A regional hospital group wants mobile robots with an arm for its central laboratories and stores. Staff now push containers between benches, shelves and analysers all day, and the night shift cannot be filled. The robot drives itself along corridors shared with staff, carries a container on its deck, and loads and unloads at the bench with its arm. It must work at full reach without outriggers.

The group buys by open tender for several sites. Grippers come from other suppliers, so the tool face must follow the standard. The group's own technicians maintain the robots and must be able to change the battery without lifting the machine. The robots move between sites on a tail lift. Floors are hard and level, with door strips and joints. The arm is wiped down daily and sometimes splashed.

| Need | Target or limit |
|---|---|
| Quantity | 100 a year |
| Width, over everything | 950 mm at most |
| Length, arm parked over the deck | 1,150 mm at most |
| Mass | 280 kg at most |
| Payload at the tool face | 10 kg |
| Reach from the arm's first axis, 150 mm gripper pointing down, benches 700 to 1,000 mm high | 1,100 mm at least |
| Deck load | 1,500 N, in a 600 x 400 mm container |
| Driving speed | 1 m/s at least |
| Braking distance from top speed, loaded | 0.6 m at most |
| Floor steps | 3 mm |
| Run time at a mean draw of 400 W | 4 h |
| Tool face | ISO 9409-1-50-4-M6 |
| Arm enclosure | IP54 |
| People ahead or beside while driving | safety-rated detection and stop |

The designer's answer:

**What the brief asks of the machine**

Three cases size it: the arm stretched out with 10 kg, the loaded machine braking, and small castors meeting a 3 mm step. I assume 250 kg in all: platform 148, cabinet 70, arm about 30.

**1. Arm height: a cabinet between platform and arm**

At a 1,000 mm bench, the last wrist centre is 1,000 + 150 + 92 = 1,242 mm up. The links measure 612 and 572 mm, with 116 mm more at the wrist. On the 385 mm platform the shoulder would be 512 mm high, and reach √(1,184² − 730²) + 116 = 1,048 mm: too short. On a 700 mm deck the shoulder is at 827 mm and reach is 1,225 mm. The cabinet also houses the arm's electronics.

**2. Arm place: the rear end**

The deck is 946 mm long and the foot 150 mm. A central arm leaves 398 mm at each end, so a 400 mm container does not fit crosswise. With its axis 200 mm from the deck's rear edge, the arm leaves about 670 mm free.

**3. Grip that grows with the load: rockers**

Six wheels fixed in a stiff frame would leave the drive wheels hanging over a hollow. Sprung drive wheels keep contact, but their grip stays the same when the deck is loaded. Set for 350 N each, they hold 0.6 x 700 = 420 N, while the loaded machine needs 403 kg x 1.5 m/s² = 605 N.

So each drive wheel shares a rocker with a front castor. The pivot lies 190 mm ahead of the wheel and 150 mm behind the castor's swivel, giving the wheel 150/340 = 44% of the pivot load, or 120/310 = 39% when the castor trails 30 mm behind its swivel. A 1,500 N load in the middle of the free deck adds about 590 N to the two wheels, and grip rises to about 770 N, or 680 N with the castors trailing. Empty, it is 420 N, or about 370 N trailing, against the 375 N needed: just short of 1.5 m/s². The brief's 0.6 m needs only 1.2 m/s², or 300 N.

A 100 mm castor needs 0.36 of its load as push to mount 3 mm. With the front castor trailing, the drive wheel carries 120/190 = 0.63 of that castor's load and grips with 0.6 x 0.63 = 0.38 of it, only 5% over, on an assumed friction of 0.6. The rocker swings 4° each way. A rubber buffer over each castor arm takes load when the body pitches forward, before the rocker reaches its stop.

With 10 kg in the gripper as well, braking takes 413 x 1.5 x 0.1 / 2 = 31 N m per wheel. The gearmotors give 30 N m rated and 60 N m peak. At 690°/s, a 200 mm wheel runs at 1.2 m/s.

**4. Standing without outriggers**

Rear castors stand 232 mm off centre. With their 30 mm trail turned inward, the sideways righting moment is 2,450 N x 0.20 m = 490 N m. The loaded arm needs about 240 N m, and its shoulder peaks at 330 N m, so it does not tip at full reach on a level floor; sudden stops with the arm raised, which also push sideways at shoulder height, are to be tested. The body is 720 mm wide, and the side lasers' hoods add 58 mm on each side.

**5. Three joint sizes for six axes**

Each joint has a frameless motor, a 100:1 strain wave gear and a crossed roller bearing around a hollow centre. Continuous torque is motor torque x 100 x 0.78.

| Joint | 10 kg at the tool face | With links, estimated | Continuous | Peak | Gear peak |
|---|---|---|---|---|---|
| Shoulder | 131 N m | 240 | 277 | 330 | 433 |
| Elbow | 71 N m | 112 | 125 | 150 | 204 |
| Wrist 1 | 15 N m | 18 | 33 | 56 | 107 |

The base shares the shoulder's size and the other wrists share wrist 1's.

The upper tube is 108 x 3 mm aluminium. At its bonded seats 2.5 mm of wall is left, where 330 N m gives 330,000 / 21,400 = 15 MPa, or about 46 MPa at the dowel holes, against some 95 MPa in fatigue. Six M6 screws hold each large spigot. At the 444 N m where the brake may slip, twist puts 444 / 0.067 / 6 = 1,100 N of shear on each; bending puts up to about twice that on the worst placed.

**6. A brake meant to spare the gear**

A spring-driven pin drops between the arms of a star wheel on the rotor. A rigid star would stop the rotor dead, and the gear would take the momentum of the moving arm. Here it is clamped between two friction linings: in the large joint, 309 N x 0.4 x 2 x 14 mm = 3.46 N m, or 346 N m at the output. That is above the joint's 330 N m, but the gear's friction can raise it to 346 / 0.78 = 444 N m, over the gear's 433 N m. A weaker spring is needed, and slip must be measured at the output.

**7. Wires inside the arm**

Outside cables would catch on benches and be awkward to wipe. Power and a serial bus run from board to board through the joints, in a sleeve of 12 mm bore in the large and elbow joints and 7 mm in the wrists. The wires twist, so software limits most joints to one turn each way; the elbow stops earlier, where the wrist would meet the upper arm.

**8. Power and stopping**

A 25.6 V, 72 Ah battery stores 1,843 Wh: 4.6 h at 400 W. A converter makes 48 V for the arm. A 240° safety scanner looks through a 26 mm slot round the nose. In an emergency stop, wheels and arm first brake on their motors; 0.8 s later the arm's motor supply and the wheel motors' torque are cut, and the brakes close.

**Making it at 100 a year**

- **Chassis:** laser-cut S235 plate, 4 to 8 mm, mostly located by tabs and slots, and welded. Bores that must line up are reamed after welding.
- **Skirts and panels:** 1.5 mm steel below, where trolleys hit; 2 mm aluminium above, to save mass.
- **Joint housings:** A356 sand castings from four patterns, 700 a year. Milling each from solid would turn most of the block into chips. Bores, sockets and rims are machined.
- **Shafts, flanges, rings and wheels:** turned, then drilled in jigs.
- **Caps and side lights:** moulded in ABS and PC; 700 caps a year justify three moulds.
- **Small covers:** PA12 powder, without tooling.
- **Bought:** motors, gears, bearings, encoders, gearmotors, castors, battery, controllers, scanners and pendant.

**Putting it together**

1. Weld the chassis; fit pivot pins, rockers with their wheel drives, and castors.
2. Fit platform electronics, then the welded cabinet frame.
3. Fit skirts and battery, then cabinet electronics, corner and end panels, and deck.
4. Build each joint aside. Mesh its gear on the bench, where the teeth can be seen.
5. Bolt the foot through the deck into a 15 mm steel plate and build the arm outward, plugging in each board. Close the caps.
6. Hang the side panels last; a corner strip locks each one.

**Keeping it running**

- The battery slides out through a rear door held by four screws, once its own two screws are out and its plugs are off.
- A side panel unhooks after two screws; its cables must then be disconnected.
- Each joint's board and brake lie under its cap.

**Check against the brief**

| Target | Verdict |
|---|---|
| 100 a year | Processes chosen for it; suppliers' capacity to be confirmed |
| Width | Met: 836 mm over the laser hoods |
| Length | Met: 1,036 mm with the pendant |
| Mass | Estimated 250 kg; to be weighed |
| Payload | Met by calculation at the tool face |
| Reach | Met: 1,225 mm at the highest bench |
| Deck load and container | Space met; strength and stability to be tested |
| Speed | Met: 1.2 m/s |
| Braking | 1.2² / (2 x 1.5) = 0.48 m; to be tested on the real floor |
| 3 mm step | Not shown: 5% spare on assumed friction; to be tested, with larger front castors if it fails |
| Run time | Met with a new battery: 4.6 h; missed below 87% of its capacity, when it must be replaced |
| Tool face | Met: four M6 on 50 mm, 63 mm spigot, 31.5 mm recess, 6 mm pin hole |
| IP54 | Caps have gaskets, but the joints' bands end 0.1 mm short of the next link and the tubes' spigots have no seal in the model yet; both must be closed, then tested |
| People ahead or beside | Ahead: 240° scanner fitted, stop to be validated. Beside: missed close along the rear part of the body |
| Tail lift | Open: the buyer must give its slope and edge; clearance, grip and lashing to be worked out |

Weak spots, all open but the fourth, which keeps within the brief:

- With the load's centre 150 mm beyond the tool face, the elbow needs about 124 of its 125 N m. The links must be weighed; if heavier than estimated, they call for a stronger motor.
- The scanner's view leaves the flanks about 200 mm ahead of the drive axle. Nothing safety-rated looks close along the body behind that, or to the rear. The range sensors and side lasers only assist, so reversing and turning on the spot need restricted routes or low speed. That is not enough among staff: before release, each rear corner must get a safety scanner that looks along its flank and to the rear. The model still lacks these rear scanners. To be worked out are their place in the 115 mm that the width limit leaves beyond each flank, a bracket from the chassis past the removable skirt, a guard against knocks, and their cables, stop inputs and fields.
- The empty machine's braked tyres resist an estimated 120 N m of yaw, less than the base joint can give. When the loaded arm reaches over the rear, it takes weight off the drive wheels, and only about (370 − 97) N x 0.295 m = 81 N m is left. So software must hold the base joint's torque to 50 N m, in stops too, and its speed to 70°/s; the model still allows 330 N m and 120°/s. With the arm's side push, 285 mm behind the drive axle, the tyres then feel about 62 N m. The loaded arm at full reach, an estimated 30 kg m², stops in 30 x 1.22 / 50 = 0.73 s, before the brakes close at 0.8 s. If the power fails, they close at once, and the machine may still turn. So the base joint, which lifts nothing, needs a clutch that slips at 50 N m.
- With the castors trailing, a 1,500 N load centred less than about 210 mm ahead of the foot leaves too little grip for 1.5 m/s². A container pushed against the foot is centred 200 mm ahead, so it stops at slightly less, in 0.49 m.
- The dock contacts leave only 27 mm of ground clearance; the tail lift may need more.

design.py (build123d, millimetres) builds the pieces and their assembly, and ends with product, the parts list, where each made piece names the folder of its shop programs. Its other words: bodies: what moves as one, the first standing still; joins: how the copies of a body hold; joints: a tree, each at 0 in the pose drawn; stops: copies that meet at the end of a range; couples: gears, screws, belts and cables; rolls: how it runs on the floor; cables: drawn only; order: each copy with the way it comes from, and how far; show: about six seconds of the product at work; along: threaded on before the wire is fixed; bends: pressed aside as the other moves; carries: the load of its use; yearly: how many are made in a year; spec: the ratings, loads, sizes and flows of such a product; drives: what moves each axis; tools: tool points with their payload. Part 1 of 5:

FILE: design.py
"""Mobile manipulator: a differential-drive platform, an equipment cabinet and a six-axis collaborative arm."""

import math
from types import SimpleNamespace

from build123d import *


# ---------------------------------------------------------------- standard sizes
PITCH = {3: 0.5, 4: 0.7, 5: 0.8, 6: 1, 8: 1.25}
CLEARANCE = {3: 3.4, 4: 4.5, 5: 5.5, 6: 6.6, 8: 9}
CAP_HEAD = {3: 5.5, 4: 7, 5: 8.5, 6: 10, 8: 13}  # ISO 4762
CAP_KEY = {3: 2.5, 4: 3, 5: 4, 6: 5, 8: 6}
FLAT_KEY = {3: 2, 4: 2.5, 5: 3, 6: 4, 8: 5}  # ISO 7380 and ISO 10642
SUNK_HEAD, SUNK_ROOM = 2.24, 6  # ISO 10642, times the thread; the room that is cleared above a head
RUN_OUT = 4  # pitches drilled past a blind thread
EDGE = 0.4  # lead-in chamfer of turned pieces
SLIP, SPIGOT, TIGHT, BOND = 0.02, 0.1, 0.02, 0.05  # on diameter: pilot, spigot in a milled socket, press fit, bonded seat
CIRCLIP = {15: (1, 14.3, 3.6, 2.2), 20: (1.2, 19, 4, 2.6), 22: (1.2, 21, 4.2, 2.8)}  # DIN 471: thickness, groove, lug, width
PANEL_THREAD, PANEL_HOLE = 16, 16.2  # M16 x 1 panel fittings
UP, DOWN = (Align.CENTER, Align.CENTER, Align.MIN), (Align.CENTER, Align.CENTER, Align.MAX)

# ---------------------------------------------------------------- body
REAR, FRONT, HALF_WIDTH = -480, 475, 360  # outline at the top of the skirts
REAR_HALF, FRONT_HALF, REAR_CORNER, FRONT_CORNER = 205, 190, -372, 369
CORNER_R, NOSE_R = 30, 60
LEAN, CHIN = 5, -3  # the front leans back above the scanner slot and tucks in below it
SKIRT_BOTTOM, SKIRT_TOP, DECK_TOP = 38.5, 385, 700
SKIN, PANEL, POST, DECK = 1.5, 2, 3, 8  # thickness of skirts, white panels, corner posts and deck
DECK_OVER, DECK_NOSE = 5, 8
SEAM = 0.5
SEAM_BACK, DOOR_HALF = 38, 158  # the skirts meet where the front corner begins, and beside the battery door
DOOR_POST, DOOR_SCREW_IN, DOOR_SCREW_Z = (128, 180), 10, (80, 345)
LIP, LIP_R, LIP_SCREW_IN = 24, 1.5, 15  # fixing lips of the skirts
SLOT_Z, SLOT_HIGH, SLOT_END, LINER_END, LINER_DEEP = 197, 26, 117, 213, (5, 14)
LIGHT_AT, LIGHT_D, LIGHT_HIGH, LIGHT_WALL, LIGHT_SCREW_R = (-25, 213), 206, 14, 3, 86
LIGHT_LEAD = (25, 250)
STOP_AT, STOP_CUP, STOP_CUP_R, STOP_DEEP, STOP_STUDS = (168, 289), (58, 80), 18, 22, 100
REAR_STRIP, FRONT_STRIP = (18, 16), (50, 66)  # how far the dark corners show along the side and along the corner face
POST_REVEAL, POST_LAP, PANEL_SCREW_IN = 10, (36, 30), 11
DECK_Z, PLATE_Z = DECK_TOP - DECK, SKIRT_TOP - SKIN
PANEL_SCREW_Z = [(PLATE_Z + DECK_Z) / 2 + 123 * k for k in (-1, 0, 1)]
PANEL_STUD_Z = [(PLATE_Z + DECK_Z) / 2 + 108 * k for k in (-1, 1)]
PANEL_STUD_IN, PANEL_SLIDE, BUTTON_NECK, BUTTON_HEAD = (8, -22), 12, 7, (14, 3)  # a side panel hangs in keyholes, and slides forward out of them
PANEL_RAIL, PANEL_RAIL_X, PANEL_RAIL_Z = (25, 2), (-314, 254), (478, 602)  # two square tubes behind each side panel
STRIP_SCREW_X, STRIP_SCREW_Z = 325, (411, 674)
CONSOLE_AT, CONSOLE, DISPLAY_AT, DISPLAY, DISPLAY_STUDS = (18, 540), (178, 92), (16, 536), (80, 66), 70
CONSOLE_STOP, CONSOLE_KEY = (-44, 563), (74, 511)
CONSOLE_BUTTONS = {"Amber": (-44, 512), "Grey": (74, 569), "Red": (74, 540)}  # release of the wheel brakes, on, off
POD_AT, POD_BASE, POD_FACE, POD_HIGH, POD_WALL, POD_BLEND, POD_SCREW_R = (-247, 538), 102, (74, 96), 58, 2.5, 3, 42
SIDE_LASER_SCREWS = 32
GRIP_AT, GRIP, GRIP_CUT = (241, 541), (41, 101), (33, 93)
FITTING_D, ANTENNA_Z, SOUNDER_Z, SOUNDER_ALONG = 58, 440, 541, 126
FAN, FAN_HOLES, FAN_Y, FAN_Z, FAN_GUARD = 80, 71.5, 52, 540, 1.6
PENDANT, PENDANT_BROW, PENDANT_Z, PENDANT_STUDS = (300, 208, 28), (180, 50), 396, 90
CRADLE, CRADLE_Z, CRADLE_SCREWS, CRADLE_SLOT, CRADLE_MOUTH = (150, 60, 14), 560, (190, 36), (6.5, 30), (28, 18)
CABLE_EXIT, RANGER_AT = (159, 410), (80, 330)  # the guide of the pendant's cable, and the range sensors
CAMERA_X, CAMERA, CAMERA_WEDGE, CAMERA_SCREW_Y, CAMERA_DIMPLE = -437, (44, 220, 40), (10, 25), 55, (6, 10, 12, 4)

# ---------------------------------------------------------------- chassis and cabinet frame
FLOOR, WALL, SHELF, TOP_PLATE, SCAN_PLATE = 6, 4, 8, 5, 4  # plate thicknesses
PLATE_IN = 3  # the plates end this far inside the skirts
FLOOR_Z = SKIRT_BOTTOM + SKIN + FLOOR
WALL_TOP = PLATE_Z - TOP_PLATE
SPINE, SPINE_END, WALL_STEP, WING_X, FRONT_WING_X, WING_END, TAIL = 140, 440, 270, 215, 240, 340, (-430, 186)  # the floor's tail stays outside the rear castors' swing
WING_WINDOW, FRONT_WINDOW, SCAN_NOTCH = (215, 335), (240, 335), 282  # sill and lintel of each wing wall's window; outside the notch's root the scanner looks past the front one
SCAN_Z = SLOT_Z - SLOT_HIGH / 2 - SKIN  # top of the scanner plate
BAR, BAR_Y, BAR_BOLT_X = 40, 162, (-370, -90, 90, 245)
TAB, TAB_PLAY, TAB_SHORT, TAB_AT = 30, 0.3, 0.5, 300  # the plates of the chassis find their places by tabs and slots
REAR_CASTOR, FRONT_CASTOR, CASTOR_HIGH, CASTOR_PLATE, CASTOR_HOLES, CASTOR_TRAIL, CASTOR_WHEEL = (-357, 232), (340, 242), 128, (100, 85), (80, 60), 30, 100
SHELF_END, SHELF_TAB_X, GUSSET_X = (-422, 280), (-270, -380), -414
WHEEL_D, WHEEL_W, RIM_D, WHEEL_Y = 200, 50, 170, 270
PIVOT_X, ROCK, PIVOT_D, PIVOT_END, PIVOT_PLAY = 190, 4, 25, 20, 0.5  # its swing in degrees
BUFFER, BUFFER_X, BUFFER_STUD, HEAD_HOLE = (40, 30), 270, 12, (-32, 62)  # a rubber buffer over each castor arm; the floor is open under the carrier's head
CARRIER, TONGUE, BUSH, BUSH_FLANGE = (55, 40, 88), (228, 2 * CASTOR_HIGH - WHEEL_D, 12), (30, 18), (36, 2)  # head: end, width, height; tongue: end, height, root radius
CASTOR_ARM, ARM_BOLT_X, ARM_BOLT_Y, ARM_THREAD = (68, 20), (80, 216), 11, 22  # its rear end and thickness
GEARMOTOR_D, GEARMOTOR_L, GEARMOTOR_PILOT, GEARMOTOR_PCD, GEARMOTOR_WALL = 80, 196, 60, 70, 12
AXLE_D, AXLE_KEY, KEYWAY_DEEP, HUB_L, WHEEL_HOLES, PIVOT_THREAD, AXLE_WASHER = 20, 6, 2.8, 30, (90, 24), 17, 4  # DIN 6885 key
BATTERY_RAIL_Z, BATTERY_RAIL_TAB_X, BATTERY_PLAY, BATTERY_KEY, BATTERY_KEY_AT = 76, (-430, -280, -110), 1, (40, 12), (-102, 50)
HANDLE, HANDLE_Y, PULL_Z, PULL_OUT = (120, 38, 10, 16), 100, 130, 24  # the battery's handles: opening, bar and width
TUBE, TUBE_WALL, TUBE_R, RAIL_Y, RAIL_X, UPRIGHT_X = 40, 5, 7.5, 110, (-430, 400), (-410, -145, 380)
DECK_SCREW_X, ARM_PLATE = (-390, -175, 100, 350), (230, 15)
DUCT_AT, DUCT_D = [(-215, 0), (-290, -85)], 90  # holes in the top plate for the power and the safety cables
WALL_DUCT, DRIVE_DUCT, MOTOR_DUCT = 40, (-260, 342), (-320, 316)  # cable holes in the long walls
ISOLATOR_AT, ISOLATOR_Y, ISOLATOR_PLATE, ISOLATOR_HOLE = (-160, 325), 332, 88, 66  # the battery isolator, on its plate behind a hole in the left skirt
ISOLATOR, ISOLATOR_D, ISOLATOR_SCREWS, ISOLATOR_DEEP, ISOLATOR_POLES = (74, 4), 56, 60, 52, 24  # its flange, body, screws and terminals
REEL_AT, REEL, REEL_EARS = (-300, 102), (164, 52), (0, 225)  # the reel of the pendant's cable
DIN_AT, DIN_L, DIN_SCREWS = (-255, -240), 270, 250  # EN 60715 rail, 35 x 7.5
SCANNER_X, LOW_LASER_X, LOW_LASER_SCREWS, DOCK_X, DOCK_SCREWS = 410, 435, 40, 320, 130
DOCK_LEAD_Y, LOW_LASER, SIDE_LASER, RAISED = 50, (60, 56, 50), (50, 50, 54), 12
EAR, EAR_THICK = 8, 3  # from a bought unit's case to its fixing holes
EAR_SCREWS = {"battery": 6, "main switch": 6, "platform controller": 6, "arm controller": 5, "converter": 5, "amplifier": 4}
UNITS = {  # centre and case of each bought unit that stands on its ears
    "battery": ((-262, 0), (380, 250, 210)), "main switch": ((0, 0), (64, 70, 110)), "platform controller": ((160, 0), (190, 240, 140)),
    "arm controller": ((80, 0), (360, 420, 230)), "converter": ((-265, 240), (190, 100, 90)), "amplifier": ((-315, 220), (150, 110, 45)),
    "scanner": ((SCANNER_X, 0), (84, 100, 70))}

# ---------------------------------------------------------------- arm
ARM_X = -285
FOOT, FOOT_HIGH, FOOT_PLATE, FOOT_R, FOOT_PCD, FOOT_PINS, FOOT_ROOM = 150, 38, 12, 16, 170, 120, 100
FOOT_THREAD, FOOT_DUCT, FOOT_PLUG_L = (25, 1.5), 34, 75  # the arm's M23 socket in the foot, its hole through the deck, and the plug's end below the foot
UPPER_ARM, FOREARM, WRIST_OFFSET, FLANGE_OFFSET = 612, 572.3, 163.9, 92.2
FOREARM_DROP = 46  # degrees below level
GAP = 1  # between the two sides of a joint
RATIO, EFFICIENCY, RING_BOLTS, BOSS_BOLTS = 100, 0.78, 12, 8  # of the strain wave gears
UPPER_TUBE, FOREARM_TUBE, TUBE_LAP = (108, 3, 0), (86, 3, 180), 30  # diameter, wall, and the side where its dowels sit
TUBE_SEAT, TUBE_DOWEL = 1, (4, 8)  # each end is bored so much over the drawn bore, and has two dowels
CLOCK_PIN, CLOCK_OUT, CLOCK_Z, CLOCK_WAY = (3, 8), 1.2, 5, (3.05, 7)  # each spigot's pin, how far it stands out and lies behind the socket's face, and its keyway
COLLAR, CONE, CONE_D = 3, 38, 100  # of the tube flanges
TOOL_SPIGOT, TOOL_RECESS, TOOL_PCD, TOOL_DEEP = 63, 31.5, 50, 6.5  # ISO 9409-1-50-4-M6
BAND, BLEND, ROOT, GASKET, SQUEEZE, CAP_WALL = 5, 4, 2.5, 1, 0.15, 2.5
PORT_SCREWS, PORT_SINK = 6, 0.4
MOULD_DRAFT, CAP_WELL = 0.75, 6.6
CAP_SCREW_L, CAP_GRIP, CAP_BOSS, LUG_L, SPOT = 12, 6, 9, 14, 2
STANDOFF, BOARD, STAR, RING, MOTOR_RING, READER, SOLENOID, PIN_D, PIN_STROKE = 13, 1.6, 2, 2.5, 2, (4, 8, 2), (11, 12), 3, 3
STANDOFF_AT, PIN_AT, READER_AT, LEADS_AT = (0, 120, 240), 160, 0, 205  # degrees from the port
STAR_ARMS, STAR_WIDE, THRUST, LINING, LINING_MU, SPRING_ROOM, CLUTCH_PLAY = 6, 4, 0.8, 0.5, 0.4, 2, 0.2  # the brake's slip clutch, and the room for its two disc springs and their shim
FLAT, RING_KEY, SHIM, NIP, CASE_NIP, GEAR_DOWEL, DOWEL_IN = 0.6, 2, 0.3, 0.04, 0.02, 3, 4
V_RING, V_STRETCH, SEAL_WASHER = (3, 4.5), 0.5, 1  # height, fitted width and stretch of the inner seal, and the hardened washer that it runs on
GUIDE, GUIDE_WIDE, GUIDE_Z, GUIDE_SCREW, GUIDE_THREAD = (-2.7, 3.3, 12), 21, (4.5, 10), (7.5, 6), 7.5  # the brake pin's guide: nose, foot and heel from the pin outward
PIN_PITCH, PEGS, PEG_BACK, PLUG_OUT, PLUG_Z = 3, {3: [0], 10: [-3.85, 3.85], 14: [-6.85, 6.85]}, 4.6, 7.6, 4.5  # Micro-Fit 3.0 headers by their poles, and where the wires leave a mated plug
TOOL_BOARD, TOOL_BOARD_Z, TOOL_PLUG_Y, TOOL_PLUG_HIGH = 38, 11, -12, 8.5
WRIST_FUSE, WRIST_FUSE_X = (24, 12, 20), 32
BIG_DRIVE = SimpleNamespace(  # brake, encoders and board of the three large joints
    name="Big", seat=22, bore=18, tube=16, tube_bore=13, seal_washer=(30, 17), ring=36, out_ring=30, star=(17, 25), shim=30, pin_r=22.5, standoff_r=30, leads_r=33, leads_d=7,
    board=90, port_plug=(22, -24), shaft_plug=(9, 30), poles=14, motor_plug=41, motor_poles=10, cable=6)
WRIST_DRIVE = SimpleNamespace(  # the same for the wrists
    name="Wrist", seat=15, bore=12, tube=11, tube_bore=8, seal_washer=(26, 12), ring=27, out_ring=21, star=(12, 18), shim=21, pin_r=16.5, standoff_r=22, leads_r=21, leads_d=5,
    board=64, port_plug=(7, -21), shaft_plug=(7, 21), poles=10, motor_plug=27, motor_poles=3, cable=4)


def disc_force(outer, inner, thick, free, fitted):
    """Of a disc spring, by EN 16984. With a cone of 1.5 thicknesses or more it hardly changes over the second half of the travel."""
    ratio, cone, travel = outer / inner, (free - thick) / thick, (free - fitted) / thick
    k = ((ratio - 1) / ratio) ** 2 / ((ratio + 1) / (ratio - 1) - 2 / math.log(ratio)) / math.pi
    return 4 * 206000 / 0.91 * thick ** 4 / (k * outer ** 2) * travel * ((cone - travel) * (cone - travel / 2) + 1)


def joint_size(**sizes):
    """One size of joint. Z is its axis, from the output end of the housing toward the cap; the side port points along X."""
    j = SimpleNamespace(**sizes)
    j.flange_z = (-GAP - j.socket_deep, -3)
    j.roller_z = j.flange_z[1] + 1 + j.bolt + j.clamp
    j.boss_z = j.roller_z + j.roller[2] + j.hub
    j.spline_z = j.boss_z + j.cup
    j.shield_z = j.spline_z + j.spline_w
    j.web_z = j.shield_z + j.shield
    j.front_z = j.shield_z + j.seal[1] + 2
    j.stack_z = j.front_z + j.ball[2] + 3
    j.rear_z = j.stack_z + j.stack + j.winding + 1
    j.back_z = j.rear_z + j.ball[2] + 2
    j.clutch_z = j.back_z + 0.5
    j.star_z = j.clutch_z + THRUST + LINING
    j.spring_z = j.star_z + STAR + LINING + THRUST
    j.clip_z = j.spring_z + SPRING_ROOM
    j.clutch_shim = round(SPRING_ROOM - 2 * j.disc[2], 2)
    j.ring_z = j.clip_z + CIRCLIP[j.drive.seat][0]
    j.board_z = j.back_z + STANDOFF
    j.out_ring_z = j.board_z + BOARD + READER[2] + 1
    j.nut_z = j.boss_z + j.boss_w
    j.flange_seat = j.nut_z + j.nut - 0.5 - j.flange_bolt_l
    j.boss_r = j.stator / 2 + j.boss_wall
    j.case_z = j.shield_z - j.collar if j.collar else j.spline_z
    j.ball_seat = j.ball[1] + 1.5 * SLIP  # G7
    j.rated = round(j.torque * RATIO * EFFICIENCY)
    j.clutch_force = round(disc_force(2 * j.drive.star[0], j.drive.seat + CLUTCH_PLAY, *j.disc))  # the two linings slip at 1.03 to 1.09 times the joint's peak torque
    return j


LARGE = joint_size(  # base and shoulder
    name="Large", barrel=150, cross=88.3, port=86.7, port_d=146, rim=(123, 164), top=175, crown=4, cap_r=6, lug=(68, 6), lugs=(45, 135, 225, 315), band=2.5, port_screw=(6, 16), screw_z=9,
    wall=5, web=10, boss_wall=4, socket=134, socket_deep=16, roller=(60, 90, 13), clamp=3, ring=(115, 8), hub=4, bolt=5, bolt_l=70, flange_bolt=8, flange_bolt_l=45, nut=9,
    gear=32, teeth_d=81.3, cup=24, boss=52, boss_w=5, boss_bore=26, boss_pcd=40, boss_hole=9, boss_dowel=(5, 32), dowel_pcd=45, spline_d=110, spline_w=14, spline_pcd=100,
    shield=4, shield_d=110, collar=0, pilot=86, case_d=115, case_pcd=100, dowel_l=26,
    seal=(37, 4), ball=(30, 42, 7), ball_grip=0.015, stator=85, stator_bore=63, stack=34, winding=5.5, rotor_bore=51, torque=3.55, peak=330, speed=120, drive=BIG_DRIVE,
    disc=(0.6, 1.55, 0.8))  # each clutch spring's thickness, and its height free and fitted
MEDIUM = joint_size(  # elbow
    name="Medium", barrel=120, cross=62, port=66, port_d=112, rim=(111, 132), top=143, crown=3, cap_r=5, lug=(53, 5.5), lugs=(45, 135, 225, 315), band=2, port_screw=(5, 12), screw_z=7,
    wall=4.5, web=9, boss_wall=4, socket=102, socket_deep=13, roller=(50, 80, 13), clamp=4, ring=(105, 6.5), hub=3, bolt=4, bolt_l=65, flange_bolt=6, flange_bolt_l=40, nut=7,
    gear=25, teeth_d=63.5, cup=22, boss=40, boss_w=4, boss_bore=20, boss_pcd=30, boss_hole=6.6, boss_dowel=(4, 28), dowel_pcd=34, spline_d=85, spline_w=10, spline_pcd=75,
    shield=4, shield_d=101, collar=3, pilot=82, case_d=101, case_pcd=93, dowel_l=20,  # its spline is screwed into a collar of the shield, and the case's bolts pass outside it
    seal=(32, 4), ball=(25, 37, 7), ball_grip=0.01, stator=70, stator_bore=51, stack=23, winding=4, rotor_bore=40, torque=1.6, peak=150, speed=180, drive=BIG_DRIVE,
    disc=(0.5, 1.25, 0.65))
SMALL = joint_size(  # the three wrists
    name="Small", barrel=90, cross=61, port=53.7, port_d=87, rim=(88, 107), top=115, crown=2, cap_r=4, lug=(38, 5), lugs=(60, 180, 300), band=2, port_screw=(4, 10), screw_z=6.5,
    wall=4, web=8, boss_wall=3.5, socket=79, socket_deep=11, roller=(30, 55, 10), clamp=2, ring=(75, 5), hub=3, bolt=3, bolt_l=55, flange_bolt=4, flange_bolt_l=30, nut=5,  # its gear's boss is drilled to order, for M4
    gear=20, teeth_d=50.8, cup=21, boss=32, boss_w=4, boss_bore=16, boss_pcd=24, boss_hole=4.5, boss_dowel=(3, 24), dowel_pcd=25, spline_d=70, spline_w=7.5, spline_pcd=62,
    shield=3.5, shield_d=70, collar=0, pilot=51, case_d=75, case_pcd=62, dowel_l=20,
    seal=(23, 3), ball=(17, 26, 5), ball_grip=0.01, stator=50, stator_bore=35, stack=14, winding=4, rotor_bore=26, torque=0.42, peak=56, speed=180, drive=WRIST_DRIVE,
    disc=(0.35, 0.95, 0.5))
ELBOW_SHELL = SimpleNamespace(**{**vars(MEDIUM), "cross": 74})  # the forearm's half of the elbow, with no motor under its cap
UPPER_ARM_Y = LARGE.port + GAP + LARGE.cross
WRIST_LINK = SMALL.port + GAP + SMALL.cross
FOREARM_Y = WRIST_OFFSET - WRIST_LINK
ELBOW_END = ELBOW_SHELL.cross - (UPPER_ARM_Y - MEDIUM.cross - GAP - FOREARM_Y)  # where the elbow housing takes the output of the joint beside it
UPPER_TUBE_L = UPPER_ARM - LARGE.port - MEDIUM.port - 2 * COLLAR
FOREARM_TUBE_L = FOREARM - MEDIUM.port - SMALL.port - CONE - COLLAR
TOOL_L = FLANGE_OFFSET - SMALL.cross - GAP


# ================================================================ features that many pieces share
def polar(r, angle, z=0):
    return r * math.cos(math.radians(angle)), r * math.sin(math.radians(angle)), z


def circle_of(pcd, count, z=0, start=0):
    return [polar(pcd / 2, start + 360 * k / count, z) for k in range(count)]


def grid(long, wide, at=(0, 0), z=0):
    return [(at[0] + a * long / 2, at[1] + b * wide / 2, z) for a in (-1, 1) for b in (-1, 1)]


def facing(at, way, x=None):
    return Plane(at, x_dir=x, z_dir=way).location


def section(*points, edge=EDGE):
    """Half the section of a round piece, from (diameter, z) corners; its square outside corners get a lead-in."""
    corners = [Vector(d / 2, z) for d, z in points]
    ring = list(zip(corners[-1:] + corners[:-1], corners, corners[1:] + corners[:1]))
    sense = sum(b.cross(c).Z for _, b, c in ring)
    eased = []
    for a, b, c in ring:
        outside = (b - a).cross(c - b).Z * sense > 0 and abs((b - a).dot(c - b)) < 1e-6 and b.X > 0
        lead = min(edge, (b - a).length * 0.4, (c - b).length * 0.4) if outside else 0
        eased += [b + (a - b).normalized() * lead, b + (c - b).normalized() * lead] if lead else [b]
    with BuildSketch(Plane.XZ) as sketch:
        Polygon(*(eased if sense > 0 else eased[::-1]), align=None)
    return sketch.sketch


def ring_section(outer, inner, z0, z1, edge=EDGE):
    return section((inner, z0), (outer, z0), (outer, z1), (inner, z1), edge=edge)


def make_ring(outer, inner, z0, z1, edge=EDGE):
    with BuildPart() as ring:
        revolve(ring_section(outer, inner, z0, z1, edge), Axis.Z)
    return ring.part


def bore(d, deep):
    """A hole down from each of the current locations."""
    Cylinder(d / 2, deep, align=DOWN, mode=Mode.SUBTRACT)


def drilled(d, deep):
    """With the drill's point."""
    bore(d, deep)
    with Locations((0, 0, -deep)):
        Cone(0, d / 2, 0.3 * d, align=DOWN, mode=Mode.SUBTRACT)


def tapped(d, deep):
    """A blind thread with its run-out."""
    bore(d, deep)
    bore(d - PITCH[d], deep + RUN_OUT * PITCH[d])


def countersunk(d, deep, sink=0.0):
    """Clearance hole for an ISO 10642 screw whose head lies sink below the current locations."""
    mouth, clear = SUNK_HEAD * d + 2 * sink + 2, CLEARANCE[d]
    outline = section((0, SUNK_ROOM), (mouth, SUNK_ROOM), (mouth, 1), (clear, 1 - (mouth - clear) / 2), (clear, -deep), (0, -deep), edge=0)
    with BuildPart(mode=Mode.PRIVATE) as tool:
        revolve(outline, Axis.Z)
    add(tool.part, mode=Mode.SUBTRACT)


# ================================================================ arm: housings and caps
def port_frame(j):
    """The face of the side port, Z outward and X toward the cap."""
    return facing((j.port, 0, j.cross), (1, 0, 0), (0, 0, 1))


def radial(j, d, face_z=0.0, way=-1):
    """The ring of screws that holds a spigot in a socket, on diameter d."""
    return [facing(polar(d / 2, a, face_z + way * j.screw_z), polar(1, a), (0, 0, 1)) for a in range(30, 360, 360 // PORT_SCREWS)]


def clock_hole(j, face_z=0.0):
    """On a spigot, the mouth of the hole for the pin that lets it into its socket one way only."""
    return facing((j.socket / 2, 0, face_z - CLOCK_Z), (1, 0, 0), (0, 0, 1))


def cut_socket(j):
    """Down from the current location, with its lead-in and the keyway for the spigot's pin."""
    wide, deep = CLOCK_WAY
    bore(j.socket, j.socket_deep)
    Cone(j.socket / 2, j.socket / 2 + EDGE, EDGE, align=DOWN, mode=Mode.SUBTRACT)
    with Locations((j.socket / 2 + CLOCK_OUT, 0)):
        bore(wide, deep)
        Box(wide, wide, deep, align=(Align.MAX, Align.CENTER, Align.MAX), mode=Mode.SUBTRACT)


def ring_bolts(j, z=0):
    """The bolts that draw bearing, gear and shield against the housing's web."""
    return circle_of(j.case_pcd, RING_BOLTS, z, 180 / RING_BOLTS)


def spline_bolts(j, z):
    return circle_of(j.spline_pcd, RING_BOLTS, z, 180 / RING_BOLTS)


def gear_dowel(j, z):
    """It stands in the web, and lines the holes of shield, spline and case up with the web's threads."""
    return j.case_pcd / 2, 0, z


def boss_dowels(j, z):
    """They key output shaft, flexspline, hub and output flange to each other, and share the torque with the bolts."""
    return circle_of(j.dowel_pcd, 2, z, 180 / BOSS_BOLTS)


def boss_dowel_z(j):
    return j.nut_z + j.nut - 1 - j.boss_dowel[1]


def cut_boss_dowels(j):
    with Locations(*boss_dowels(j, boss_dowel_z(j) - 0.5)):
        Cylinder(j.boss_dowel[0] / 2, j.boss_dowel[1] + 1.5, align=UP, mode=Mode.SUBTRACT)


def brake_place(j):
    """On the back of the motor well, under the brake's pin, X outward."""
    return Location(polar(j.drive.pin_r, PIN_AT, j.back_z), (0, 0, PIN_AT))


def guide_screws(at=Location()):
    return [at * Pos(GUIDE_SCREW[0], s * GUIDE_SCREW[1]) for s in (-1, 1)]


def rim_arc(j):
    """Centre x, centre z and radius of the arc on which the cap parts from the housing: low at the back, high over the port."""
    r, rise = j.barrel / 2, j.rim[1] - j.rim[0]
    arc = Edge.make_three_point_arc((-r, j.rim[0]), (0, j.rim[0] + rise / 3), (r, j.rim[1]))
    return arc.arc_center.X, arc.arc_center.Y, arc.radius


def above_rim(j, lift, mode):
    x, z, radius = rim_arc(j)
    with Locations(Location((x, 0, z), (90, 0, 0))):
        Cylinder(radius - lift, 2 * j.barrel, mode=mode)


def lug_seats(j):
    """The spot faces of the cap's screws."""
    x, z, radius = rim_arc(j)
    return [(u, v, round(z - math.sqrt(radius ** 2 - (u - x) ** 2) - SPOT)) for u, v, _ in (polar(j.lug[0], a) for a in j.lugs)]


def outer_tee(j, part, start=0.0, stock=0.0, over=0.0):
    """Barrel and side port, blended."""
    with Locations(Location((0, 0, start - stock), (0, 0, 180))):
        Cylinder(j.barrel / 2, j.top + over - start + stock, align=UP)
    with Locations(facing((0, 0, j.cross), (1, 0, 0), (0, 0, -1))):
        Cylinder(j.port_d / 2, j.port + stock, align=UP)
    fillet([e for e in part.edges() if e.geom_type not in (GeomType.LINE, GeomType.CIRCLE)], BLEND)


def tee_rooms(j, mode, start=0.0, stock=0.0):
    with Locations(Location((0, 0, start + j.socket_deep + 3 if start else -stock), (0, 0, 180))):
        Cylinder(j.barrel / 2 - j.wall, j.top + stock, align=UP, mode=mode)
    with Locations(facing((0, 0, j.cross), (1, 0, 0), (0, 0, -1))):
        Cylinder(j.socket / 2 - 2, j.port + stock, align=UP, mode=mode)


def cap_lugs(j, mode):
    with Locations(*[Location((x, y, z - LUG_L), (0, 0, a)) for (x, y, z), a in zip(lug_seats(j), j.lugs)]):
        Cylinder(j.lug[1], LUG_L + 10, align=UP, mode=mode)


def hollow_tee(j, part, start=0.0):
    outer_tee(j, part, start)
    tee_rooms(j, Mode.SUBTRACT, start)
    cap_lugs(j, Mode.ADD)
    above_rim(j, 0, Mode.SUBTRACT)


def motor_well(j, stock=0.0):
    """The web that carries the gear, and on it the well for the stator and the rear bearing."""
    room, pad, coil, end = j.barrel - 2 * j.wall + 0.6, j.shield_d, j.stator - 2, j.stack_z + j.stack
    low, high = j.web_z + 2, j.web_z + j.web
    outside = [(pad, j.web_z), (pad + 4, low), (room, low), (room, low - ROOT - 0.2), (room + 5, low - ROOT - 0.2), (room + 5, high + ROOT + 0.2), (room, high + ROOT + 0.2), (room, high),
               (2 * j.boss_r, high), (2 * j.boss_r, j.back_z + stock)]
    cast = [(j.seal[0] - 6, j.back_z + stock), (j.seal[0] - 6, j.rear_z - stock), (coil - 2 * stock, j.rear_z - stock), (coil - 2 * stock, j.web_z - stock), (pad, j.web_z - stock)]
    bored = [(j.seal[0] - 2, j.back_z), (j.seal[0] - 2, j.back_z - 2), (j.ball_seat, j.back_z - 2), (j.ball_seat, j.rear_z + EDGE), (j.ball_seat + 2 * EDGE, j.rear_z), (coil, j.rear_z),
             (coil, end), (j.stator + BOND, end), (j.stator + BOND, j.web_z + 4), (j.pilot, j.web_z + 4), (j.pilot, j.web_z + EDGE), (j.pilot + 2 * EDGE, j.web_z)]
    roots = [(room, low), (room, high), (2 * j.boss_r, high)] + ([cast[2]] if stock else [])
    outline = section(*outside, *(cast if stock else bored), edge=0)
    return outline.face().fillet_2d(ROOT, [outline.vertices().sort_by_distance((d / 2, 0, z))[0] for d, z in roots])


def machine_port_and_rim(j):
    with Locations(port_frame(j)):
        cut_socket(j)
    with Locations(*[port_frame(j) * at for at in radial(j, j.port_d)]):
        countersunk(j.port_screw[0], (j.port_d - j.socket) / 2 + 1, PORT_SINK)
    with Locations(*lug_seats(j)):
        Cylinder(3, 3 * SPOT, align=UP, mode=Mode.SUBTRACT)
        tapped(3, CAP_SCREW_L - CAP_GRIP + 1.5)


def make_housing(j):
    with BuildPart() as housing:
        hollow_tee(j, housing)
        revolve(motor_well(j), Axis.Z)
        with Locations(port_frame(j)):
            bore(j.socket - 4, j.socket_deep + 2)
        revolve(ring_section(j.barrel + 20, j.barrel - 2 * j.band, -1, BAND, 0), Axis.Z, mode=Mode.SUBTRACT)  # seat of the seal band
        with Locations(*ring_bolts(j, j.web_z + j.web)):
            bore(j.bolt, j.web)
        with Locations(gear_dowel(j, j.web_z + DOWEL_IN)):
            bore(GEAR_DOWEL, DOWEL_IN)
        with Locations(*[polar(j.drive.standoff_r, a, j.back_z) for a in STANDOFF_AT]):
            bore(3, j.back_z - j.rear_z)
        with Locations(polar(j.drive.leads_r, LEADS_AT, j.back_z)):
            drilled(j.drive.leads_d, j.back_z - j.rear_z + 2)
        with Locations(*guide_screws(brake_place(j))):
            tapped(3, GUIDE_THREAD)
        machine_port_and_rim(j)
    return housing.part


def make_elbow_housing():
    """The forearm's half of the elbow: no drive, a socket for the joint's output, and the same cap."""
    j = ELBOW_SHELL
    with BuildPart() as housing:
        hollow_tee(j, housing, ELBOW_END)
        with Locations(facing((0, 0, ELBOW_END), (0, 0, -1), (1, 0, 0))):
            bore(j.socket - 4, j.socket_deep + 4)
            cut_socket(j)
        with Locations(*radial(j, j.barrel, ELBOW_END, 1)):
            countersunk(j.port_screw[0], (j.barrel - j.socket) / 2 + 1, PORT_SINK)
        machine_port_and_rim(j)
    return housing.part


def dome(j, wall):
    low, high = j.rim[0] - 5, j.top - wall - j.crown
    foot, r = (j.barrel / 2 - wall - (z - j.rim[0]) * math.tan(math.radians(MOULD_DRAFT)) for z in (low, high))
    with BuildSketch(Plane.XZ) as sketch:
        with BuildLine():
            RadiusArc((0, j.top - wall), (r, high), (r * r + j.crown ** 2) / (2 * j.crown))
            Polyline((r, high), (foot, low), (0, low), (0, j.top - wall))
        make_face()
        fillet(sketch.vertices().sort_by_distance((r, high))[0], j.cap_r - wall / 2)
    return sketch.sketch


def drafted(d, high, mode):
    """A round feature of a moulding that widens upward from the current locations."""
    Cone(d / 2, d / 2 + high * math.tan(math.radians(MOULD_DRAFT)), high, align=UP, mode=mode)


def make_cap(j):
    """Each screw stands at the bottom of a well, in a boss that runs into the wall."""
    with BuildPart() as cap:
        revolve(dome(j, CAP_WALL), Axis.Z)
        with BuildSketch(Plane.XY.offset(j.rim[0] - 6)):
            for angle in j.lugs:
                with Locations(polar(j.lug[0] + 10, angle)):
                    SlotCenterToCenter(20, CAP_BOSS, rotation=angle)
        extrude(amount=j.top - j.rim[0] + 6, taper=-MOULD_DRAFT, mode=Mode.SUBTRACT)
        room = cap.part
        revolve(dome(j, 0), Axis.Z, mode=Mode.REPLACE)
        add(room, mode=Mode.SUBTRACT)
        above_rim(j, GASKET - SQUEEZE, Mode.INTERSECT)
        with Locations(*[(x, y, z + CAP_GRIP) for x, y, z in lug_seats(j)]):
            drafted(CAP_WELL, j.top - j.rim[0], Mode.SUBTRACT)
            Cone(1.65, 1.85, 2 * CAP_GRIP, align=DOWN, mode=Mode.SUBTRACT)
    return cap.part


def make_gasket(j):
    with BuildPart() as gasket:
        with BuildSketch(Plane.XY.offset(j.rim[0] - 1)):
            Circle(j.barrel / 2 - 0.4)
            Circle(j.barrel / 2 - j.wall, mode=Mode.SUBTRACT)
            with Locations(*[(x, y) for x, y, _ in lug_seats(j)]):
                Circle(j.lug[1])
                Circle(2, mode=Mode.SUBTRACT)
        extrude(amount=j.top - j.rim[0])
        above_rim(j, 0, Mode.INTERSECT)
        above_rim(j, GASKET, Mode.SUBTRACT)
    return gasket.part


def band_bore(j):
    return round(0.979 * (j.barrel - 2 * j.band), 1)


def make_seal_band(j):
    """Two per cent under size and stretched into its seat, it reaches over the joint's gap."""
    return make_ring(j.barrel - 0.2, band_bore(j), 0.1 - GAP, BAND - 0.1, 0)


# ================================================================ arm: inside of a joint
def ring_lands(size):
    """Outside of a bearing's inner ring and bore of its outer ring; the rollers of the wide ones run nearer the middle."""
    share = 0.32 if size[2] < 10 else 0.46
    return size[0] + share * (size[1] - size[0]), size[0] + (share + 0.08) * (size[1] - size[0])


def flange_section(j):
    pilot, land, heads, seat = j.roller[0] - SLIP, j.roller[0] + 7, math.ceil(j.boss_pcd + CAP_HEAD[j.flange_bolt] + 1.5), j.roller_z - SHIM
    return section((heads, j.flange_z[0]), (j.socket - SPIGOT, j.flange_z[0]), (j.socket - SPIGOT, j.flange_z[1]), (land, j.flange_z[1]), (land, seat),
                   (pilot, seat), (pilot, j.roller_z + 2.5), (j.drive.tube_bore + 1, j.roller_z + 2.5), (j.drive.tube_bore + 1, j.flange_seat), (heads, j.flange_seat))


def spigot_thread(j):
    """How deep the radial screws reach into a spigot, with room under their tips."""
    return j.port_screw[1] + PORT_SINK - (j.port_d - j.socket) / 2 + 1.5


def make_output_flange(j):
    """Clamps the crossed roller bearing's inner ring, and is the spigot that enters the next link."""
    with BuildPart() as flange:
        revolve(flange_section(j), Axis.Z)
        with Locations(*circle_of(j.boss_pcd, BOSS_BOLTS, j.flange_seat)):
            Cylinder(CLEARANCE[j.flange_bolt] / 2, j.boss_z, align=UP, mode=Mode.SUBTRACT)
        with Locations(*radial(j, j.socket, -GAP)):
            tapped(j.port_screw[0], spigot_thread(j))
        with Locations(clock_hole(j, -GAP)):
            bore(CLOCK_PIN[0], CLOCK_PIN[1] - CLOCK_OUT)
        cut_boss_dowels(j)
    return flange.part


def make_bearing_shim(j):
    """Laminated; it is peeled to suit the measured width of the bearing's inner ring."""
    return make_ring(j.roller[0] + 7, j.roller[0] + 0.2, j.roller_z - SHIM, j.roller_z, 0)


def hub_section(j):
    """The shim leaves it just short of the flange, so that the bolts nip the bearing's inner ring and then clamp solid metal."""
    seat, low, top = j.roller[0] - SLIP / 2, j.roller_z + 2.5 + NIP, j.roller_z + j.roller[2]
    return section((j.boss_bore, low), (seat, low), (seat, top), (j.roller[0] + 7, top), (j.roller[0] + 7, j.boss_z), (j.boss_bore, j.boss_z))


def make_output_hub(j):
    with BuildPart() as hub:
        revolve(hub_section(j), Axis.Z)
        with Locations(*circle_of(j.boss_pcd, BOSS_BOLTS, j.boss_z)):
            bore(CLEARANCE[j.flange_bolt], j.boss_z)
        cut_boss_dowels(j)
    return hub.part


def output_shaft_section(j):
    """One shoulder backs the inner seal, another sets the encoder ring's air gap."""
    d, nose, back, top = j.drive, j.boss_bore - SLIP, j.spline_z - SEAL_WASHER - V_RING[1], j.out_ring_z + RING + 0.5
    return section((d.tube_bore, j.roller_z + 3), (nose, j.roller_z + 3), (nose, j.nut_z), (j.boss, j.nut_z), (j.boss, j.nut_z + j.nut), (d.tube + 5, j.nut_z + j.nut), (d.tube + 5, back),
                   (d.tube, back), (d.tube, j.out_ring_z), (d.tube - 1, j.out_ring_z), (d.tube - 1, top), (d.tube_bore, top), edge=0.15)


def make_output_shaft(j):
    """Its flange is the nut inside the flexspline; its tube guards the cable and carries the output encoder."""
    with BuildPart() as shaft:
        revolve(output_shaft_section(j), Axis.Z)
        with Locations(*circle_of(j.boss_pcd, BOSS_BOLTS, j.nut_z + j.nut)):
            bore(j.flange_bolt, j.nut)
        cut_boss_dowels(j)
        with Locations((0, 0, j.out_ring_z)):
            Box(j.drive.tube, RING_KEY, 2 * RING, align=(Align.MIN, Align.CENTER, Align.MIN), mode=Mode.SUBTRACT)  # keyway of the encoder ring
    return shaft.part


def make_inner_seal(d):
    """A V-ring, stretched onto the output shaft; its lip shuts the rotor shaft's bore against the gear's grease. Z = 0 is the face that it runs on."""
    hole, (high, wide) = d.tube - V_STRETCH, V_RING
    with BuildPart() as seal:
        revolve(section((hole, -wide), (d.tube + 2 * high, -wide), (d.tube + 2 * high, -1.5), (d.tube + 2, -1.5), (d.tube + 2 * high, -0.5), (d.tube + 2 * high, 0),
                        (d.tube + 2 * high - 1, 0), (hole, -1.2), edge=0), Axis.Z)
    return seal.part


def make_seal_washer(d):
    return make_ring(*d.seal_washer, -SEAL_WASHER, 0, 0)


def make_cable_liner(j):
    """Keeps the twisting wires off the metal, from the output flange to past the end of the tube."""
    return make_ring(j.drive.tube_bore - BOND, j.drive.tube_bore - 1, j.flange_seat - 1, j.out_ring_z + RING + 1, 0)


def gear_case_section(j):
    """Its bore centres on the circular spline."""
    top, lip, room = j.roller_z + j.roller[2] + SHIM, j.roller[1] - 8, j.spline_d if j.collar else math.ceil(j.teeth_d + 2.5)
    rim = [(j.case_d, j.case_z)] if j.collar else [(j.case_d, j.web_z - 1), (j.spline_d, j.web_z - 1), (j.spline_d, j.case_z)]
    return section((j.roller[1], j.roller_z + CASE_NIP), (j.case_d, j.roller_z + CASE_NIP), *rim, (room, j.case_z), (room, j.boss_z - 0.5), (lip, j.boss_z - 0.5), (lip, top), (j.roller[1], top))


def make_gear_case(j):
    with BuildPart() as case:
        revolve(gear_case_section(j), Axis.Z)
        with Locations(*ring_bolts(j, j.case_z)):
            bore(CLEARANCE[j.bolt], j.case_z)
        with Locations(gear_dowel(j, j.case_z)):
            bore(GEAR_DOWEL + 0.1, 3 * DOWEL_IN)
    return case.part


def make_case_shim(j):
    """Laminated; it is peeled to suit the measured width of the bearing's outer ring, so that the bolts nip that ring and then draw the clamp ring flat onto the case."""
    top = j.roller_z + j.roller[2]
    return make_ring(j.roller[1] - 1, j.roller[1] - 8, top, top + SHIM, 0)


def clamp_ring_section(j):
    """Half as thick as the bearing is wide, or more."""
    return ring_section(j.ring[0], j.roller[1] - 8, j.roller_z - j.ring[1], j.roller_z)


def make_clamp_ring(j):
    with BuildPart() as ring:
        revolve(clamp_ring_section(j), Axis.Z)
        with Locations(*ring_bolts(j, j.roller_z)):
            bore(CLEARANCE[j.bolt], j.clamp)
        with Locations(*ring_bolts(j, j.roller_z - j.clamp)):
            bore(CAP_HEAD[j.bolt] + 1, j.ring[1])
    return ring.part


def shield_section(j):
    """The front bearing's outer ring floats in its seat."""
    rim, pilot, boss, top, floor = j.shield_d - 2 * SLIP, j.pilot - 2 * SLIP, j.ball[1] + 6, j.front_z + j.ball[2], j.front_z - 0.3
    face = [(j.spline_d, j.shield_z), (j.spline_d, j.case_z), (rim, j.case_z)] if j.collar else [(rim, j.shield_z)]
    return section((j.teeth_d + 2, j.shield_z), *face, (rim, j.web_z), (pilot, j.web_z), (pilot, j.web_z + 3), (boss, j.web_z + 3), (boss, top), (j.ball_seat, top), (j.ball_seat, floor),
                   (j.seal[0] - 2, floor), (j.seal[0] - 2, j.front_z - 1), (j.seal[0], j.front_z - 1), (j.seal[0], j.shield_z + 1), (j.teeth_d + 2, j.shield_z + 1), edge=0.3)


def make_motor_shield(j):
    """Between gear and motor: holds the lip seal and the rotor's front bearing."""
    with BuildPart() as shield:
        revolve(shield_section(j), Axis.Z)
        with Locations(*ring_bolts(j, j.web_z)):
            bore(CLEARANCE[j.bolt], j.shield + j.collar)
        with Locations(gear_dowel(j, j.web_z)):
            bore(GEAR_DOWEL + 0.1, j.shield + j.collar)
        if j.collar:
            with Locations(*spline_bolts(j, j.web_z + 3)):
                bore(j.bolt, j.shield + 3)
    return shield.part


def rotor_shaft_seats(j):
    """Diameter and both ends of each ground seat: wave generator, seal and front bearing, rotor, rear bearing, clutch."""
    journal = j.ball[0] + j.ball_grip
    return [(j.ball[0] - 1 - BOND, j.spline_z, j.shield_z), (journal, j.shield_z, j.front_z + j.ball[2]), (j.rotor_bore - BOND, j.stack_z - 2, j.stack_z + j.stack + 2),
            (journal, j.rear_z, j.clutch_z), (j.drive.seat - BOND, j.clutch_z, j.ring_z + MOTOR_RING)]


def seal_track(j):
    """Ground a little under the journal, so that the bearing passes it without a mark."""
    return j.ball[0] - BOND, j.shield_z, j.front_z - 0.5


def circlip_groove(d, z):
    """The springs press the clip against the outer flank, so the groove's play lies on their side."""
    thick, groove, _, _ = CIRCLIP[d]
    return groove, z - 0.1, z + thick


def rotor_shaft_flats(j):
    """Width across and both ends of the flats that drive the wave generator and the clutch."""
    cam, *_, clutch = rotor_shaft_seats(j)
    return [(d - 2 * FLAT, low, high) for d, low, high in (cam, clutch)]


def rotor_shaft_section(j, stock=0.0):
    """Both bearings are pressed up to their shoulders."""
    cam, front, rotor, rear, star = ([(d + stock, low), (d + stock, high)] for d, low, high in rotor_shaft_seats(j))
    shoulder, end, hollow = j.ball[0] + 2.6, rotor[1][1], j.drive.bore
    return section((hollow, j.spline_z), *cam, *front, (shoulder, front[1][1]), (shoulder, rotor[0][1]), *rotor, (j.rotor_bore + 2, end), (j.rotor_bore + 2, end + 1.5), (shoulder, end + 1.5),
                   (shoulder, j.rear_z), *rear, *star, (hollow, star[1][1]), edge=0.3 + stock / 2)


def make_rotor_shaft(j):
    with BuildPart() as shaft:
        revolve(rotor_shaft_section(j), Axis.Z)
        for d, low, high in (seal_track(j), circlip_groove(j.drive.seat, j.clip_z)):
            revolve(ring_section(d + 2, d, low, high, 0), Axis.Z, mode=Mode.SUBTRACT)
        for across, low, high in rotor_shaft_flats(j):
            with Locations((0, 0, low)), PolarLocations(across / 2, 2):
                Box(2 * FLAT, across, high - low, align=(Align.MIN, Align.CENTER, Align.MIN), mode=Mode.SUBTRACT)
    return shaft.part


def flatted_hole(d):
    with BuildSketch() as hole:
        Circle(d / 2)
        Rectangle(d - 2 * FLAT, 2 * d, mode=Mode.INTERSECT)
    return hole.sketch


def make_star_wheel(d):
    """Loose on the rotor shaft between two linings. The brake's pin drops between its arms; it holds the joint's peak torque, and slips before the gear's is reached."""
    rim, tip = d.star
    with BuildPart() as star:
        with BuildSketch():
            Circle(rim)
            with PolarLocations(tip, STAR_ARMS, PIN_AT + 180 / STAR_ARMS):
                RectangleRounded(tip - rim + 2, STAR_WIDE, 1, align=(Align.MAX, Align.CENTER))
            Circle((d.seat + CLUTCH_PLAY) / 2, mode=Mode.SUBTRACT)
        extrude(amount=STAR)
    return star.part


def make_clutch_plate(d):
    """Turns with the rotor shaft, and slides on its flats."""
    with BuildPart() as plate:
        with BuildSketch():
            Circle(d.star[0])
            add(flatted_hole(d.seat + CLUTCH_PLAY / 2), mode=Mode.SUBTRACT)
        extrude(amount=THRUST)
    return plate.part


def make_clutch_lining(d):
    return make_ring(2 * d.star[0], d.seat + CLUTCH_PLAY, 0, LINING, 0)


def make_clutch_spring(j):
    """A disc spring as fitted. Two stand rim to rim, on the flat of their curve: 0.3 of wear on the linings changes their force by under 5%."""
    (thick, _, high), outer, inner, land = j.disc, 2 * j.drive.star[0], j.drive.seat + CLUTCH_PLAY, 0.6
    with BuildPart() as disc:
        revolve(section((inner, 0), (inner + land, 0), (outer, high - thick), (outer, high), (outer - land, high), (inner, thick), edge=0), Axis.Z)
    return disc.part


def make_clutch_shim(j):
    """Chosen in steps of 0.1 to suit the measured stack; the slip torque is then tried with a torque wrench."""
    return make_ring(j.drive.shim, j.drive.seat + CLUTCH_PLAY / 2, -j.clutch_shim, 0, 0)


def make_circlip(d):
    thick, groove, lug, wide = CIRCLIP[d]
    with BuildPart() as clip:
        with BuildSketch():
            with Locations((0, 0.2 * wide)):
                Circle(groove / 2 + 0.8 * wide)
            Rectangle(3 * lug, groove / 2 + lug, align=(Align.CENTER, Align.MAX))
            Circle(groove / 2 + lug, mode=Mode.INTERSECT)
            Circle(groove / 2, mode=Mode.SUBTRACT)
            Rectangle(lug, d, align=(Align.CENTER, Align.MAX), mode=Mode.SUBTRACT)
            with Locations((0, -groove / 2 - lug / 3)), GridLocations(2 * lug, 0, 2, 1):
                Circle(lug / 4, mode=Mode.SUBTRACT)
        extrude(amount=thick)
    return clip.part


def make_brake_guide():
    """Reaches over the star wheel and takes the blow on the pin into the housing. The pin stands on the Z axis."""
    nose, foot, heel = GUIDE
    with BuildPart() as guide:
        with BuildSketch(Plane.XZ):
            Polygon((foot, 0), (heel, 0), (heel, GUIDE_Z[1]), (nose, GUIDE_Z[1]), (nose, GUIDE_Z[0]), (foot, GUIDE_Z[0]), align=None)
        extrude(amount=GUIDE_WIDE / 2, both=True)
        with Locations((0, 0, GUIDE_Z[1])):
            bore(PIN_D + 0.2, GUIDE_Z[1])
        with Locations(*guide_screws(Pos(0, 0, GUIDE_Z[1]))):
            countersunk(3, GUIDE_Z[1], 0.1)
    return guide.part


def headers(d):
    """The mouths of a board's keyed headers, X outward, and their poles: port cable, shaft wires, motor."""
    return [(Pos(*d.port_plug), d.poles), (Pos(*d.shaft_plug), d.poles), (Rot(0, 0, LEADS_AT) * Pos(d.motor_plug, 0), d.motor_poles)]


def board_holes(d):
    return [((0, 0, 0), d.tube + 1), (polar(d.pin_r, PIN_AT), PIN_D + 1)] + [(polar(d.standoff_r, a), 3.2) for a in STANDOFF_AT]


def make_drive_board(d):
    with BuildPart() as board:
        with BuildSketch():
            Circle(d.board / 2)
            for at, across in board_holes(d):
                with Locations(at):
                    Circle(across / 2, mode=Mode.SUBTRACT)
            with Locations(*[mouth * Pos(-PEG_BACK, y) for mouth, poles in headers(d) for y in PEGS[poles]]):
                Circle(1.5, mode=Mode.SUBTRACT)
        extrude(amount=BOARD)
    return board.part


def make_circular_spline(j):
    with BuildPart() as spline:
        revolve(ring_section(j.spline_d - SLIP, j.teeth_d + 0.2, j.spline_z, j.shield_z), Axis.Z)
        with Locations(*spline_bolts(j, j.shield_z)):
            bore(CLEARANCE[j.bolt], j.spline_w)
        if not j.collar:
            with Locations(gear_dowel(j, j.shield_z)):
                bore(GEAR_DOWEL + 0.1, j.spline_w)
    return spline.part


def make_flexspline(j):
    out, inner, low = j.teeth_d - 0.4, j.teeth_d - 2.4, j.boss_z + 0.5
    with BuildPart() as cup:
        revolve(section((j.boss_bore, j.nut_z - 0.5), (j.boss_bore, j.boss_z), (j.boss, j.boss_z), (j.boss, low), (out - 4, low), (out, low + 2), (out, j.shield_z), (inner, j.shield_z), (inner, low + 2.4),
                        (inner - 3, low + 0.9), (j.boss, low + 0.9), (j.boss, j.nut_z), (j.boss_bore + 1, j.nut_z), edge=0), Axis.Z)
        with Locations(*circle_of(j.boss_pcd, BOSS_BOLTS, j.nut_z)):
            bore(j.boss_hole, j.boss_w)
        cut_boss_dowels(j)
    return cup.part

def make_wave_generator(j):
    race, ball = 0.82 * j.teeth_d, 0.06 * j.teeth_d
    with BuildPart() as cam:
        revolve(ring_section(j.teeth_d - 2.8, 0, j.spline_z, j.shield_z), Axis.Z)
        extrude(flatted_hole(j.ball[0] - 1), j.shield_z, mode=Mode.SUBTRACT)
        revolve(ring_section(race + ball, race - ball, j.shield_z - j.spline_w / 4, j.shield_z + 1, 0), Axis.Z, mode=Mode.SUBTRACT)  # between the races of its thin bearing
    return cam.part


def make_bearing_inner(size):
    return make_ring(ring_lands(size)[0], size[0], 0, size[2], 0.3)


def make_bearing_outer(size):
    return make_ring(size[1], ring_lands(size)[1], 0, size[2], 0.3)


def make_lip_seal(j):
    low, high = j.shield_z + 1, j.shield_z + 1 + j.seal[1]
    with BuildPart() as seal:
        revolve(section((j.seal[0], low), (j.seal[0], high), (j.ball[0] + 2, high), (j.ball[0] + 0.05, low + 1), (j.ball[0] + 0.05, low + 0.5), (j.ball[0] + 2, low + 0.5), (j.ball[0] + 3, high - 1),
                        (j.seal[0] - 1.5, high - 1), (j.seal[0] - 1.5, low), edge=0), Axis.Z)
    return seal.part


def make_stator(j):
    with BuildPart() as stator:
        revolve(ring_section(j.stator, j.stator_bore, j.stack_z, j.stack_z + j.stack, 0), Axis.Z)
        with Locations(*[Location(polar(j.stator_bore / 2, a, j.stack_z), (0, 0, a)) for a in range(0, 360, 20)]):
            Box(2.4, 1.2, j.stack, align=UP, mode=Mode.SUBTRACT)  # mouths of the 18 slots
    return stator.part


def make_end_winding(j):
    return make_ring(j.stator - 4, j.stator_bore + 2.6, 0, j.winding, 1)


def make_rotor(j):
    outer = j.stator_bore - 1.2
    with BuildPart() as rotor:
        revolve(ring_section(outer, j.rotor_bore, j.stack_z - 2, j.stack_z + j.stack + 2, 0.3), Axis.Z)
        with Locations(*[Location(polar(outer / 2, 22.5 * k, j.stack_z - 2), (0, 0, 22.5 * k)) for k in range(16)]):
            Box(4, 0.5, j.stack + 4, align=UP, mode=Mode.SUBTRACT)  # between the 16 magnets
    return rotor.part


def make_motor_encoder_ring(d):
    return make_ring(d.ring, d.seat, 0, MOTOR_RING, 0.3)


def make_output_encoder_ring(d):
    """It lies on the tube's shoulder in a low-strength retaining compound. It pulls off when the board is changed, and its key brings it back to the same zero."""
    with BuildPart() as ring:
        revolve(ring_section(d.out_ring, d.tube - 1 + BOND, 0, RING, 0.1), Axis.Z)
        with Locations((d.tube_bore / 2 + 0.2, 0)):
            Box(1.5, RING_KEY - SLIP, RING, align=(Align.MIN, Align.CENTER, Align.MIN))
    return ring.part


def reader_radii(d):
    """Each ring's track is a band at its rim, as wide as a reader. The one on top of the board looks up at the output's, the one under it down at the motor's."""
    return (d.out_ring - READER[0]) / 2, (d.ring - READER[0]) / 2


def make_encoder_reader():
    with BuildPart() as reader:
        Box(*READER, align=UP)
    return reader.part


def make_brake_solenoid():
    """Stands on the drive board; its spring pushes the pin down through it when the power fails."""
    with BuildPart() as coil:
        revolve(section((PIN_D + 0.2, 0), (SOLENOID[0], 0), (SOLENOID[0], SOLENOID[1]), (0, SOLENOID[1]), (0, 11), (6.2, 11), (6.2, 11 - 6 - PIN_STROKE), (PIN_D + 0.2, 11 - 6 - PIN_STROKE)), Axis.Z)
    return coil.part


def make_brake_pin():
    tip = GUIDE_Z[0] + 0.1 - STANDOFF - BOARD
    with BuildPart() as pin:
        revolve(section((0, tip), (PIN_D, tip), (PIN_D, 5), (6, 5), (6, 11), (0, 11)), Axis.Z)
    return pin.part


def make_standoff():
    with BuildPart() as standoff:
        with BuildSketch():
            RegularPolygon(2.75, 6, major_radius=False, rotation=30)
        extrude(amount=STANDOFF)
        Cylinder(1.5, 6, align=DOWN)
        with Locations((0, 0, STANDOFF)):
            bore(3, 6)
    return standoff.part


# ================================================================ arm: foot, tubes and tool flange
def make_foot():
    with BuildPart() as foot:
        with BuildSketch():
            RectangleRounded(FOOT, FOOT, FOOT_R)
        extrude(amount=FOOT_PLATE)
        Cylinder(LARGE.port_d / 2, FOOT_HIGH, align=UP)
        with Locations((0, 0, FOOT_HIGH)):
            cut_socket(LARGE)
            bore(FOOT_ROOM, FOOT_HIGH - FOOT_PLATE / 2)
            bore(FOOT_THREAD[0], FOOT_HIGH)
        with Locations(*circle_of(FOOT_PCD, 4, FOOT_PLATE, 45)):
            bore(CLEARANCE[8], FOOT_PLATE)
        with BuildSketch():
            with Locations((FOOT_PINS / 2, 0)):
                Circle(4)
            with Locations((-FOOT_PINS / 2, 0)):
                SlotOverall(10, 8)
        extrude(amount=FOOT_HIGH - LARGE.socket_deep, mode=Mode.SUBTRACT)  # hole and slot for the two locating pins
        with Locations(*radial(LARGE, LARGE.port_d, FOOT_HIGH)):
            countersunk(6, (LARGE.port_d - LARGE.socket) / 2 + 1, PORT_SINK)
    return foot.part


def make_arm_socket():
    with BuildPart() as socket:
        revolve(section((0, -32), (23, -32), (23, 0), (FOOT_THREAD[0], 0), (FOOT_THREAD[0], 8), (0, 8)), Axis.Z)
        with BuildSketch():
            RegularPolygon(14, 6, major_radius=False)
        extrude(amount=-4)
    return socket.part


def make_arm_plug():
    with BuildPart() as body:
        revolve(section((0, -FOOT_PLUG_L), (18, -FOOT_PLUG_L), (24, -62), (24, -42), (27, -42), (27, -24), (23, -24), (23, -32), (0, -32)), Axis.Z)
    return body.part


def tube_seat(tube):
    return tube[0] - 2 * tube[1] + TUBE_SEAT


def tube_dowels(tube, z):
    """On the outside of a tube. They set its flanges to each other, and carry the link's load beside the bond."""
    return [facing(polar(tube[0] / 2, tube[2] + a, z), polar(1, tube[2] + a), (0, 0, 1)) for a in (-60, 60)]


def tube_flange_section(j, tube, cone=False):
    """Z = 0 lies on the port's face: a spigot below it, a collar or cone above, then the plug that is bonded into the tube."""
    spigot, plug, low = j.socket - SPIGOT, tube_seat(tube) - 2 * BOND, 0.5 - j.socket_deep
    inner = min(j.port_d - 2 * j.port_screw[1] - 3, tube[0] - 2 * tube[1] - 7)
    if cone:
        return section((inner, low), (spigot, low), (spigot, 0), (spigot + 4, 0), (spigot + 4, 2), (CONE_D, 2), (tube[0], CONE), (plug, CONE), (plug, CONE + TUBE_LAP), (inner, CONE + TUBE_LAP))
    collar = max(tube[0], j.port_d - 2)
    return section((inner, low), (spigot, low), (spigot, 0), (collar, 0), (collar, COLLAR), (plug, COLLAR), (plug, COLLAR + TUBE_LAP), (inner, COLLAR + TUBE_LAP))


def make_tube_flange(j, tube, cone=False):
    with BuildPart() as flange:
        revolve(tube_flange_section(j, tube, cone), Axis.Z)
        with Locations(*radial(j, j.socket)):
            bore(j.port_screw[0], j.socket / 2 - 20)
        with Locations(clock_hole(j)):
            bore(CLOCK_PIN[0], j.socket / 2 - 20)
        with Locations(*tube_dowels(tube, (CONE if cone else COLLAR) + TUBE_LAP / 2)):
            bore(TUBE_DOWEL[0], tube[0] / 4)
    return flange.part


def make_shoulder_flange():
    return make_tube_flange(LARGE, UPPER_TUBE)


def make_elbow_flange():
    return make_tube_flange(MEDIUM, UPPER_TUBE)


def make_forearm_cone():
    return make_tube_flange(MEDIUM, FOREARM_TUBE, cone=True)


def make_wrist_flange():
    return make_tube_flange(SMALL, FOREARM_TUBE)


def make_tube(size, long):
    d, inner, seat, deep = size[0], size[0] - 2 * size[1], tube_seat(size), TUBE_LAP + 1
    end = [(inner, deep + TUBE_SEAT / 2), (seat, deep), (seat, EDGE), (seat + 2 * EDGE, 0), (d, 0)]
    with BuildPart() as tube:
        revolve(section(*end, *[(across, long - z) for across, z in end[::-1]], edge=0), Axis.Z)
        with Locations(*tube_dowels(size, TUBE_LAP / 2), *tube_dowels(size, long - TUBE_LAP / 2)):
            bore(TUBE_DOWEL[0], d / 4)
    return tube.part


def make_upper_arm_tube():
    return make_tube(UPPER_TUBE, UPPER_TUBE_L)


def make_forearm_tube():
    return make_tube(FOREARM_TUBE, FOREARM_TUBE_L)
